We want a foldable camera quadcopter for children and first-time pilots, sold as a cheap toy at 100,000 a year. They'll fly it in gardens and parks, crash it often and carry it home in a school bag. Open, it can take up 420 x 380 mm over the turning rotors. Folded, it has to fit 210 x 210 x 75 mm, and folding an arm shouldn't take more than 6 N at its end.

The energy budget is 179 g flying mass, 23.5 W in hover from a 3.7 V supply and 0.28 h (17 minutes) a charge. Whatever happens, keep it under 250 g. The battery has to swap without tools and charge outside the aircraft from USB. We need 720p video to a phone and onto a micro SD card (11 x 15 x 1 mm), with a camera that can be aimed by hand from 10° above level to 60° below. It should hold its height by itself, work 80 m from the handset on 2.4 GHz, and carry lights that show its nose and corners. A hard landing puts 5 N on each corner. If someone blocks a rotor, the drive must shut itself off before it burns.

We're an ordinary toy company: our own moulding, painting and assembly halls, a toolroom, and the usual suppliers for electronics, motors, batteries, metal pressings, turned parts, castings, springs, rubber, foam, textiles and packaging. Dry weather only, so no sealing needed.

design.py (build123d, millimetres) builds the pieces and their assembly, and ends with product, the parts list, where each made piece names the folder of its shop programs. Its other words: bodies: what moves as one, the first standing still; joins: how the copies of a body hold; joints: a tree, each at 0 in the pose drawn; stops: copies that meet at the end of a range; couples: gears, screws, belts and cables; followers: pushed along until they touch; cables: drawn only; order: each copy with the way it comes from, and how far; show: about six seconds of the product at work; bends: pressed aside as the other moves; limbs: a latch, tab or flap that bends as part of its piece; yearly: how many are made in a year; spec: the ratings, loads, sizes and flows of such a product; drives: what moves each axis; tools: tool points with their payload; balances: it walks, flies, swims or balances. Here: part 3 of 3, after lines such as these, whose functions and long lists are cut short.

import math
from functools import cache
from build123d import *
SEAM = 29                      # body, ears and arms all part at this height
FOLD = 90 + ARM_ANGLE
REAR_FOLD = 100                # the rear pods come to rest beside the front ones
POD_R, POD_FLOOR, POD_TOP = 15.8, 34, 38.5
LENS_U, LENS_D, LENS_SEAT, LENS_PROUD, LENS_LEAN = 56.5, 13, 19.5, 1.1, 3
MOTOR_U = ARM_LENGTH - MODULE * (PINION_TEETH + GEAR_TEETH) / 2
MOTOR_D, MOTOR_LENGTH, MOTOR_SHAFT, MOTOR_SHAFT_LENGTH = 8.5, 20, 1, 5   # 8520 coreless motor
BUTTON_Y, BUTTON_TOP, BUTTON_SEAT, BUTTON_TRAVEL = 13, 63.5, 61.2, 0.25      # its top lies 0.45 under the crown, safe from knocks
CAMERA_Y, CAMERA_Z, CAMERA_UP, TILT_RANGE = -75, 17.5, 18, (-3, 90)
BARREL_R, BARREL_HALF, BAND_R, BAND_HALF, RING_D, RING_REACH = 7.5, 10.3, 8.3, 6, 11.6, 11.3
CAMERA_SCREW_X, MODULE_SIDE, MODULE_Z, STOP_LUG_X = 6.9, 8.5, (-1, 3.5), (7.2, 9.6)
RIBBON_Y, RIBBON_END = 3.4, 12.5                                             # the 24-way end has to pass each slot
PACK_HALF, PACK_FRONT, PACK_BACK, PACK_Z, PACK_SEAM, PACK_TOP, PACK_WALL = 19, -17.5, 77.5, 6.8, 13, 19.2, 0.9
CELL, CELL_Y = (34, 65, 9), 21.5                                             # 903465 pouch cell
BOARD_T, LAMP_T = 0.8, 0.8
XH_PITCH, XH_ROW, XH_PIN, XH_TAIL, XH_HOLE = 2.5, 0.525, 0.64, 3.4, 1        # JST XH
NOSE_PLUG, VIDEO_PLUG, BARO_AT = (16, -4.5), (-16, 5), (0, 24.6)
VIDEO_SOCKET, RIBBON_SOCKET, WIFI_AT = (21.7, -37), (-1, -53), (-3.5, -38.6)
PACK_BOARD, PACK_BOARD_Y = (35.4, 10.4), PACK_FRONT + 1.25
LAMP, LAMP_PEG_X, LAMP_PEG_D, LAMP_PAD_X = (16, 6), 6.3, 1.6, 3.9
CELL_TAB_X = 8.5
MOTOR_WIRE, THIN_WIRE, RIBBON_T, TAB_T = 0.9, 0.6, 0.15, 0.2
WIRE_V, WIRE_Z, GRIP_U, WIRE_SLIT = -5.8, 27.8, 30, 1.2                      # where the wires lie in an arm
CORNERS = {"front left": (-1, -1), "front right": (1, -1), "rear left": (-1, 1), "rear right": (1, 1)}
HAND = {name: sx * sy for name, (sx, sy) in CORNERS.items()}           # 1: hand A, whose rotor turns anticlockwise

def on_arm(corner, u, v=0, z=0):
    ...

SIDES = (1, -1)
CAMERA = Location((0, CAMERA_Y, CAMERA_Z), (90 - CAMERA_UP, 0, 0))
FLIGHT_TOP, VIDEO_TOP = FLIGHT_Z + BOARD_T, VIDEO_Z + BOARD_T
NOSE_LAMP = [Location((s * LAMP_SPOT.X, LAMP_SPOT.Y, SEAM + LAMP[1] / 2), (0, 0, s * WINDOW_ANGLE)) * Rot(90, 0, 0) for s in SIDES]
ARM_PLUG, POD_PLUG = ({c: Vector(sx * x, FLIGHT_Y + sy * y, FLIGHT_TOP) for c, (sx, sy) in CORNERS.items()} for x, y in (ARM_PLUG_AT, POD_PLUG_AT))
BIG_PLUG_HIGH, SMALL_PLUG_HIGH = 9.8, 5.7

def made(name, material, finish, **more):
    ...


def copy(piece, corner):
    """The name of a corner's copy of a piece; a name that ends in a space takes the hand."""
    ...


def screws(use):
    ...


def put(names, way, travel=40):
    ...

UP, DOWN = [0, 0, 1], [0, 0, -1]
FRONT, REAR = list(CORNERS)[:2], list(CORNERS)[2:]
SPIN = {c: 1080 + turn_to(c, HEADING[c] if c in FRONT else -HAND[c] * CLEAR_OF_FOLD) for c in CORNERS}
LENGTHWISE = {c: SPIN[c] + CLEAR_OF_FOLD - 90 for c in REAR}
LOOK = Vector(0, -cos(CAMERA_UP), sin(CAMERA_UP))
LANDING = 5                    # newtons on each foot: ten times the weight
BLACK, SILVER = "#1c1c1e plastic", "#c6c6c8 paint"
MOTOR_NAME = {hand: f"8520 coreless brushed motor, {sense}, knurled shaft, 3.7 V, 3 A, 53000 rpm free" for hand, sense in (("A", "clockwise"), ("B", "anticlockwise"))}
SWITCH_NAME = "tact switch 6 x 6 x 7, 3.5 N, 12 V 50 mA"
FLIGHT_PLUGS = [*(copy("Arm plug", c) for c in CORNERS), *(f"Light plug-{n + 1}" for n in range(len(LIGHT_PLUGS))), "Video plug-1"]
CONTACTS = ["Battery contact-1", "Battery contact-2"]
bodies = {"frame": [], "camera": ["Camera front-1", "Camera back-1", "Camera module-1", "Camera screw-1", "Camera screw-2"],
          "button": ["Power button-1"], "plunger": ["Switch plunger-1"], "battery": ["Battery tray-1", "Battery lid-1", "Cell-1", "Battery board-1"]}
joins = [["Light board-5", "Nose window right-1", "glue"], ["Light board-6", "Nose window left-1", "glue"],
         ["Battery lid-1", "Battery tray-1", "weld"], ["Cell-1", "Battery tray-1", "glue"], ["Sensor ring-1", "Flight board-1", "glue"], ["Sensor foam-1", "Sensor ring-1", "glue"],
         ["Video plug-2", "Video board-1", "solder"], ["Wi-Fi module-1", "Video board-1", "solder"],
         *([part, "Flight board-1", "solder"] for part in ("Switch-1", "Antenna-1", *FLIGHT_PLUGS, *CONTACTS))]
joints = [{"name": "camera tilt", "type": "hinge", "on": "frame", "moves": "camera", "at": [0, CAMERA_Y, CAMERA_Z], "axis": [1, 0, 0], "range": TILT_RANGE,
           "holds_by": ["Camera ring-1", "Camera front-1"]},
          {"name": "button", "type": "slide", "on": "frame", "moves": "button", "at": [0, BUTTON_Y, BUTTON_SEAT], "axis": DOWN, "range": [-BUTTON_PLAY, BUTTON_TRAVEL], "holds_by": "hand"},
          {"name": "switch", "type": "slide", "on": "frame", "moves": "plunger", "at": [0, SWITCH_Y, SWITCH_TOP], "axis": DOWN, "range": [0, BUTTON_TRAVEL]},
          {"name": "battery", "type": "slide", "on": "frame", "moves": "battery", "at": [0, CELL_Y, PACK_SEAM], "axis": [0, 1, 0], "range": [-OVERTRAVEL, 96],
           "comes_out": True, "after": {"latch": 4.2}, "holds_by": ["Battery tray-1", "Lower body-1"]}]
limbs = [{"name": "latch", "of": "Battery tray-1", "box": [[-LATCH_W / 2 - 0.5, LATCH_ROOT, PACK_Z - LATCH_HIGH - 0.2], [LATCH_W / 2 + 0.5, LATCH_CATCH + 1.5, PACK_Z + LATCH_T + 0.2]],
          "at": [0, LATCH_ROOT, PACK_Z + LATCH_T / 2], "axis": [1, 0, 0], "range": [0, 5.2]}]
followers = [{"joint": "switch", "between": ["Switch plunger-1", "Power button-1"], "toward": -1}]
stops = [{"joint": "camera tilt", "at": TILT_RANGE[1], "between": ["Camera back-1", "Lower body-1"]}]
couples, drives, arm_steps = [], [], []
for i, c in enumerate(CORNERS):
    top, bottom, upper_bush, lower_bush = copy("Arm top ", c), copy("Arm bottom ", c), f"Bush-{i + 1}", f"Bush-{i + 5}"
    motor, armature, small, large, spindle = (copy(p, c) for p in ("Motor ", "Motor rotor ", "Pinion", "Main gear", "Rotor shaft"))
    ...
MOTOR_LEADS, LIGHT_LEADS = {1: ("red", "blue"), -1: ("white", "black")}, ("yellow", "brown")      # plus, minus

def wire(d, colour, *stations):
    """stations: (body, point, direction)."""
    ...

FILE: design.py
def arm_wires(corner):
    """Two for the motor and two for the pod's light: along the arm's inner side, round the hub, through the ear, and with slack for the fold to their two plugs."""
    (sx, sy), arm = CORNERS[corner], f"{corner} arm"
    inward, motor_end, lamp_top = on_arm(corner, -1) - on_arm(corner, 0), POD_FLOOR - MOTOR_LENGTH, LENS_SEAT + 1.1 + LAMP_T
    at = lambda u, v, z, *way: (arm, on_arm(corner, u, v, z), *way)
    turn = lambda v, rise: [at(MOTOR_U - 1.5, v, motor_end, DOWN), at(MOTOR_U + 3, v, motor_end - 4.5, -inward), at(MOTOR_U + 7.5, v, motor_end, UP), at(*rise)]
    starts = [turn(-0.8, (MOTOR_U + 6, -3, 22.5)), turn(-2, (MOTOR_U + 6.6, -4.4, 22.5)),
              [at(LENS_U, LAMP_PAD_X, lamp_top, UP), at(LENS_U + 2, 2.3, 25.5), at(LENS_U + 3, -1.5, 27.5), at(LENS_U - 1, -5, WIRE_Z + 0.5)],
              [at(LENS_U, -LAMP_PAD_X, lamp_top, UP), at(LENS_U - 2.5, -6, 26), at(LENS_U - 9, -6.7, WIRE_Z + 0.5)]]
    wires = []
    for n, (start, colour) in enumerate(zip(starts, (*MOTOR_LEADS[HAND[corner]], *LIGHT_LEADS))):
        side, rise = ((MOTOR_WIRE / 2, 0), (-MOTOR_WIRE / 2, 0), (0, THIN_WIRE), (0, -THIN_WIRE))[n]          # nested in the sleeve
        lane, flat = (0.8, -0.15, 1.6, -0.95)[n], SEAM - WIRE_SLIT / 2          # side by side through the slit
        plug, pitch, high = (ARM_PLUG[corner], XH_PITCH, BIG_PLUG_HIGH) if n < 2 else (POD_PLUG[corner], 1.25, SMALL_PLUG_HIGH)
        pin_x, over = plug.X + sx * pitch * (0.5 - n % 2), FLIGHT_TOP + BIG_PLUG_HIGH + (4.5, 3)[n // 2]
        wires.append(wire(MOTOR_WIRE if n < 2 else THIN_WIRE, f"{colour} rubber", *start, *(at(u, WIRE_V + side, WIRE_Z + rise, inward) for u in (GRIP_U + 5, GRIP_U - 4)),
                          at(1, lane - 6.5, flat, inward), *(("frame", on_arm(corner, u, lane + v, flat), inward) for u, v in ((-17, -1.5), (-33, 1.7))),
                          ("frame", (pin_x + sx * (3, 2)[n // 2], sy * 43, 33 + (-0.7, 0.7)[n // 2])), ("frame", (pin_x + sx * (0.5, 2)[n // 2], plug.Y + sy * 5.5, over)),
                          ("frame", (pin_x, plug.Y, plug.Z + high), DOWN)))
    return wires


def body_wires():
    small_top, wires = FLIGHT_TOP + SMALL_PLUG_HIGH, []
    for s, lamp in zip(SIDES, NOSE_LAMP):
        wires.append(wire(TAB_T, "nickel", *(("battery", (s * CELL_TAB_X, y, PACK_SEAM), (0, -1, 0)) for y in (CELL_Y - CELL[1] / 2, PACK_BOARD_Y + BOARD_T))))
        for k, lead in zip((-1, 1), LIGHT_LEADS):
            pad, behind = ((lamp * Pos(k * LAMP_PAD_X, 0, z)).position for z in (0, -1))
            wires.append(wire(THIN_WIRE, f"{lead} rubber", ("frame", pad, behind - pad), ("frame", (s * 8 + k * 0.6, -48, 39)),
                              ("frame", (s * 3.6 + k * 0.5, -21, 41.5 + s * k * 0.5)), ("frame", (s * 12, NOSE_PLUG[1] - 2 + k, 39.5 + s * k * 0.5)),
                              ("frame", (s * NOSE_PLUG[0], NOSE_PLUG[1] + k * 0.625, small_top), DOWN)))
    for n, colour in enumerate(("red", "black", "yellow", "green")):
        k = 1.25 * (n - 1.5)
        wires.append(wire(THIN_WIRE, f"{colour} rubber", ("frame", (VIDEO_PLUG[0], VIDEO_PLUG[1] + k, small_top), UP), ("frame", (-11 + k / 2, k / 2, 43)),
                          ("frame", (0.6 * k, -21, 45)), ("frame", (3 + 0.6 * k, -35, 36)), ("frame", (15 + k, -37, 26)),
                          ("frame", (VIDEO_SOCKET[0] + k, VIDEO_SOCKET[1], VIDEO_TOP + SMALL_PLUG_HIGH), DOWN)))
    in_camera = lambda z: ("camera", (CAMERA * Pos(0, RIBBON_Y, z)).position, -LOOK)
    return [*wires,
            wire(RIBBON_T, "#b06a1c plastic", in_camera(MODULE_Z[0]), in_camera(-7.2), ("frame", (0, -56, 30), (0, 1, 0.4)), ("frame", (-1, -51, 26), DOWN),
                 ("frame", (RIBBON_SOCKET[0], -58.5, 17.5)), ("frame", (RIBBON_SOCKET[0], -59.8, 14.3), DOWN), ("frame", (RIBBON_SOCKET[0], RIBBON_SOCKET[1] - 3.4, VIDEO_TOP + 1), (0, 1, 0)))]


# Rails
#   VBAT   3.7 V, 13 A: cell, its tabs, the battery board's 15 A fuse and cut-off (17 A at the least), two spring contacts soldered into the flight board as J1
#   +3V0   0.1 A: U5 of the flight board, switched on by the button and held by the controller
#   LAMPS  3.7 V, 0.14 A: behind the flight board's 0.35 A resettable fuse F1
#   VIDEO  3.7 V, 0.8 A: Q6 of the flight board, four-wire lead; the video board boosts it to 3.9 V, from 2 V up, for +3V3 0.5 A, +2V8 and +1V2 0.05 A each
#   Charge 4.2 V, 0.7 A: the USB charging lead, which holds the charger, plugs into J3 of the battery board and reads its thermistor
# Loads and sensors
#   four motors, 2.2 A each: low-side switches Q1 to Q4 with 3 A flyback diodes, arm plugs (3 A), 26 AWG
#     a 20 milliohm shunt under each switch lets the controller hold the motor to 3 A, and stop it after 0.3 s there (a blocked rotor)
#   six light boards, 22 mA each: switch Q5, a light plug each, 30 AWG
#   camera: Wi-Fi module U1 of the video board, 24-way ribbon with a loop for the tilt
#   gyro, barometer, receiver, power button and red lamp: on the flight board; each radio has a 31 mm wire antenna
# Stop: a press tells the controller to stop the rotors. Held for about 1.5 s, the button drops +3V0 through Q8 whatever the controller does, and the motors' gates fall
cables = [*(lead for c in CORNERS for lead in arm_wires(c)), *body_wires()]

product = {
    "name": "Foldable camera quadcopter",
    "yearly": 100000,
    "pieces": {
        **made("Lower body", "ABS", BLACK), **made("Deck", "ABS", BLACK), **made("Canopy", "ABS", SILVER), **made("Dome", "ABS", BLACK),
        **made("Tail shell", "ABS", SILVER), **made("Hinge cover A", "ABS", SILVER), **made("Hinge cover B", "ABS", SILVER),
        **made("Nose window right", "PC", "#aab4ff plastic"), **made("Nose window left", "PC", "#aab4ff plastic"), **made("Power button", "PC", "#ffb4a0 plastic"),
        **made("Arm top A", "ABS", BLACK), **made("Arm top B", "ABS", BLACK), **made("Arm bottom A", "ABS", BLACK), **made("Arm bottom B", "ABS", BLACK),
        **made("Pod cap", "ABS", SILVER), **made("Guard plug", "ABS", BLACK), **made("Pod lens", "PC", "#c4caff plastic"),
        **made("Pinion", "PA6", BLACK), **made("Main gear", "acetal (POM)", "#d8d8d2 plastic"),
        **made("Rotor shaft", "stainless steel 304", "stainless steel"), **made("Propeller A", "PP", "#2a2a2b plastic"), **made("Propeller B", "PP", "#2a2a2b plastic"),
        **made("Camera front", "ABS", BLACK), **made("Camera back", "ABS", BLACK), **made("Trunnion cap", "ABS", BLACK),
        **made("Battery tray", "ABS", BLACK), **made("Battery lid", "ABS", BLACK), **made("Battery contact", "phosphor bronze", "gold", flexible=True),
        **made("Flight board", "FR4", "green"), **made("Video board", "FR4", "green"), **made("Battery board", "FR4", "green"), **made("Light board", "FR4", "green"),
        **made("Sensor ring", "foam", "dark grey foam"), **made("Sensor foam", "foam", "dark grey foam"),
        **{f"Motor {hand}": {"bought": name, "material": "steel", "finish": "nickel", "grams": 4.4} for hand, name in MOTOR_NAME.items()},
        **{f"Motor rotor {hand}": {"bought": name, "material": "steel", "finish": "steel", "grams": 0.8} for hand, name in MOTOR_NAME.items()},
        "Bush": {"bought": "flanged oil-filled sintered bronze bush 2 x 4 x 2.6", "material": "sintered bronze", "finish": "bronze", "grams": 0.18},
        "Thrust washer": {"bought": "ISO7089 M2"}, "Shaft clip": {"bought": "DIN6799 1.5"},
        "Wire sleeve": {"bought": "slit silicone cable sleeve 1.8 x 3.2 x 6", "material": "silicone", "finish": "black rubber", "grams": 0.04},
        "Hinge ring": {"bought": "ORING 7x1.5"}, "Camera ring": {"bought": "ORING 4x1"}, "Motor ring": {"bought": "ORING 8.5x1"},
        "Screw": {"bought": "TAPPING 1.7x5"}, "Pivot screw": {"bought": "TAPPING 2x6"}, "Camera screw": {"bought": "TAPPING 1.4x5"},
        "Cell": {"bought": "lithium polymer pouch cell 903465, 3.7 V 1800 mAh 25C", "material": "aluminium", "finish": "aluminium", "grams": 42},
        "Camera module": {"bought": "OV2640 2 MP camera module with lens and 24-way ribbon, 2.8 V 0.14 W", "material": "PC", "finish": "#08080a plastic", "grams": 0.8},
        "Wi-Fi module": {"bought": "ESP32-S3-WROOM-1U Wi-Fi module with whip antenna, 3.3 V 1.2 W", "material": "steel", "finish": "nickel", "grams": 2},
        "Antenna": {"bought": "insulated 2.4 GHz wire antenna, 31 mm", "material": "copper", "finish": "grey rubber", "grams": 0.05},
        "Switch": {"bought": SWITCH_NAME, "material": "PA6", "finish": "black plastic", "grams": 0.2},
        "Switch plunger": {"bought": SWITCH_NAME, "material": "PA6", "finish": "black plastic", "grams": 0.05},
        "Arm plug": {"bought": "JST XH 2-way header with keyed plug, 3 A", "material": "PA6", "finish": "white plastic", "grams": 0.3},
        "Light plug": {"bought": "PicoBlade 2-way header with keyed plug, 1 A", "material": "PA6", "finish": "white plastic", "grams": 0.08},
        "Video plug": {"bought": "PicoBlade 4-way header with keyed plug, 1 A", "material": "PA6", "finish": "white plastic", "grams": 0.13}},
    "bodies": bodies, "joins": joins, "joints": joints, "stops": stops, "limbs": limbs, "followers": followers, "couples": couples, "drives": drives,
    "bends": [[contact, "Battery board-1"] for contact in CONTACTS],
    "cables": cables,
    "balances": True,
    "tools": [{"on": "Camera front-1", "at": Vector(0, CAMERA_Y, CAMERA_Z) + LOOK * RING_REACH, "payload_kg": 0}],
    "order": [
        *arm_steps,
        {"group": "camera", "steps": [{"put": ["Camera front-1"]}, put("Camera module-1", -LOOK), put("Camera back-1", -LOOK), put(["Camera screw-1", "Camera screw-2"], -LOOK),
                                      put("Camera ring-1", [1, 0, 0], 10), put("Camera ring-2", [-1, 0, 0], 10)]},
        {"group": "flight board", "steps": [{"put": ["Flight board-1"]}, put(["Switch-1", "Switch plunger-1"], UP),
                                            put(FLIGHT_PLUGS, UP), put(CONTACTS, DOWN), put("Antenna-1", UP), put("Sensor ring-1", UP), put("Sensor foam-1", UP)]},
        {"group": "video board", "steps": [{"put": ["Video board-1"]}, put(["Video plug-2", "Wi-Fi module-1"], UP)]},
        {"group": "top", "steps": [{"put": ["Canopy-1"]}, put("Power button-1", DOWN), put("Dome-1", [0, 1, 0], 60), put(screws("dome"), DOWN)]},
        {"group": "battery", "steps": [{"put": ["Battery tray-1"]}, put(["Cell-1", "Battery board-1"], UP), put("Battery lid-1", UP)]},
        {"put": ["Lower body-1"]}, put("@camera", DOWN), put(["Trunnion cap-1", "Trunnion cap-2"], DOWN), put(screws("trunnions"), DOWN),
        {"put": ["@video board"], "path": [[-5.3, 0, 0], [0, 0, 40]]}, put(screws("video"), UP),
        put("Deck-1", UP), put(screws("deck"), UP), put("@flight board", UP), put(screws("flight"), UP),
        put(["Nose window right-1", "Nose window left-1"], UP), put(["Light board-5", "Light board-6"], UP),
        *(put(f"@{c} arm", UP, 50) for c in CORNERS), put([copy("Hinge ring", c) for c in CORNERS], UP),
        put([copy("Hinge cover ", c) for c in CORNERS], UP), put([copy("Pivot screw", c) for c in CORNERS], UP), put(screws("ears"), DOWN),
        put("@top", UP, 50), put(screws("canopy") + screws("waist"), DOWN), put("Tail shell-1", UP), put(screws("tail"), DOWN),
        put([copy("Propeller ", c) for c in CORNERS], UP), put(screws("propellers"), UP), put("@battery", [0, 1, 0], 100)],
    "show": [{"move": {"button": BUTTON_TRAVEL}, "seconds": 0.2}, {"move": {"button": 0}, "light": True, "seconds": 0.2},
             {"move": {**{f"{c} rotor": SPIN[c] for c in CORNERS}, "camera tilt": 60}, "light": True, "seconds": 2.6, "steady": True},
             {"move": {"camera tilt": 0, **{f"{c} fold": FOLD for c in FRONT}}, "seconds": 1.3},
             {"move": {f"{c} rotor": LENGTHWISE[c] for c in REAR}, "seconds": 0.4},
             {"move": {**{f"{c} fold": REAR_FOLD for c in REAR}, **{f"{c} rotor": LENGTHWISE[c] + REAR_FOLD for c in REAR}}, "seconds": 1.3}],
    "spec": {"grams": 179, "size": [None, None, 64], "volts": 3.7, "watts": 23.5, "run_hours": 0.28,
             "loads": [{"on": copy("Arm bottom ", c), "newtons": LANDING, "way": UP, "at": on_arm(c, MOTOR_U)} for c in CORNERS]}}
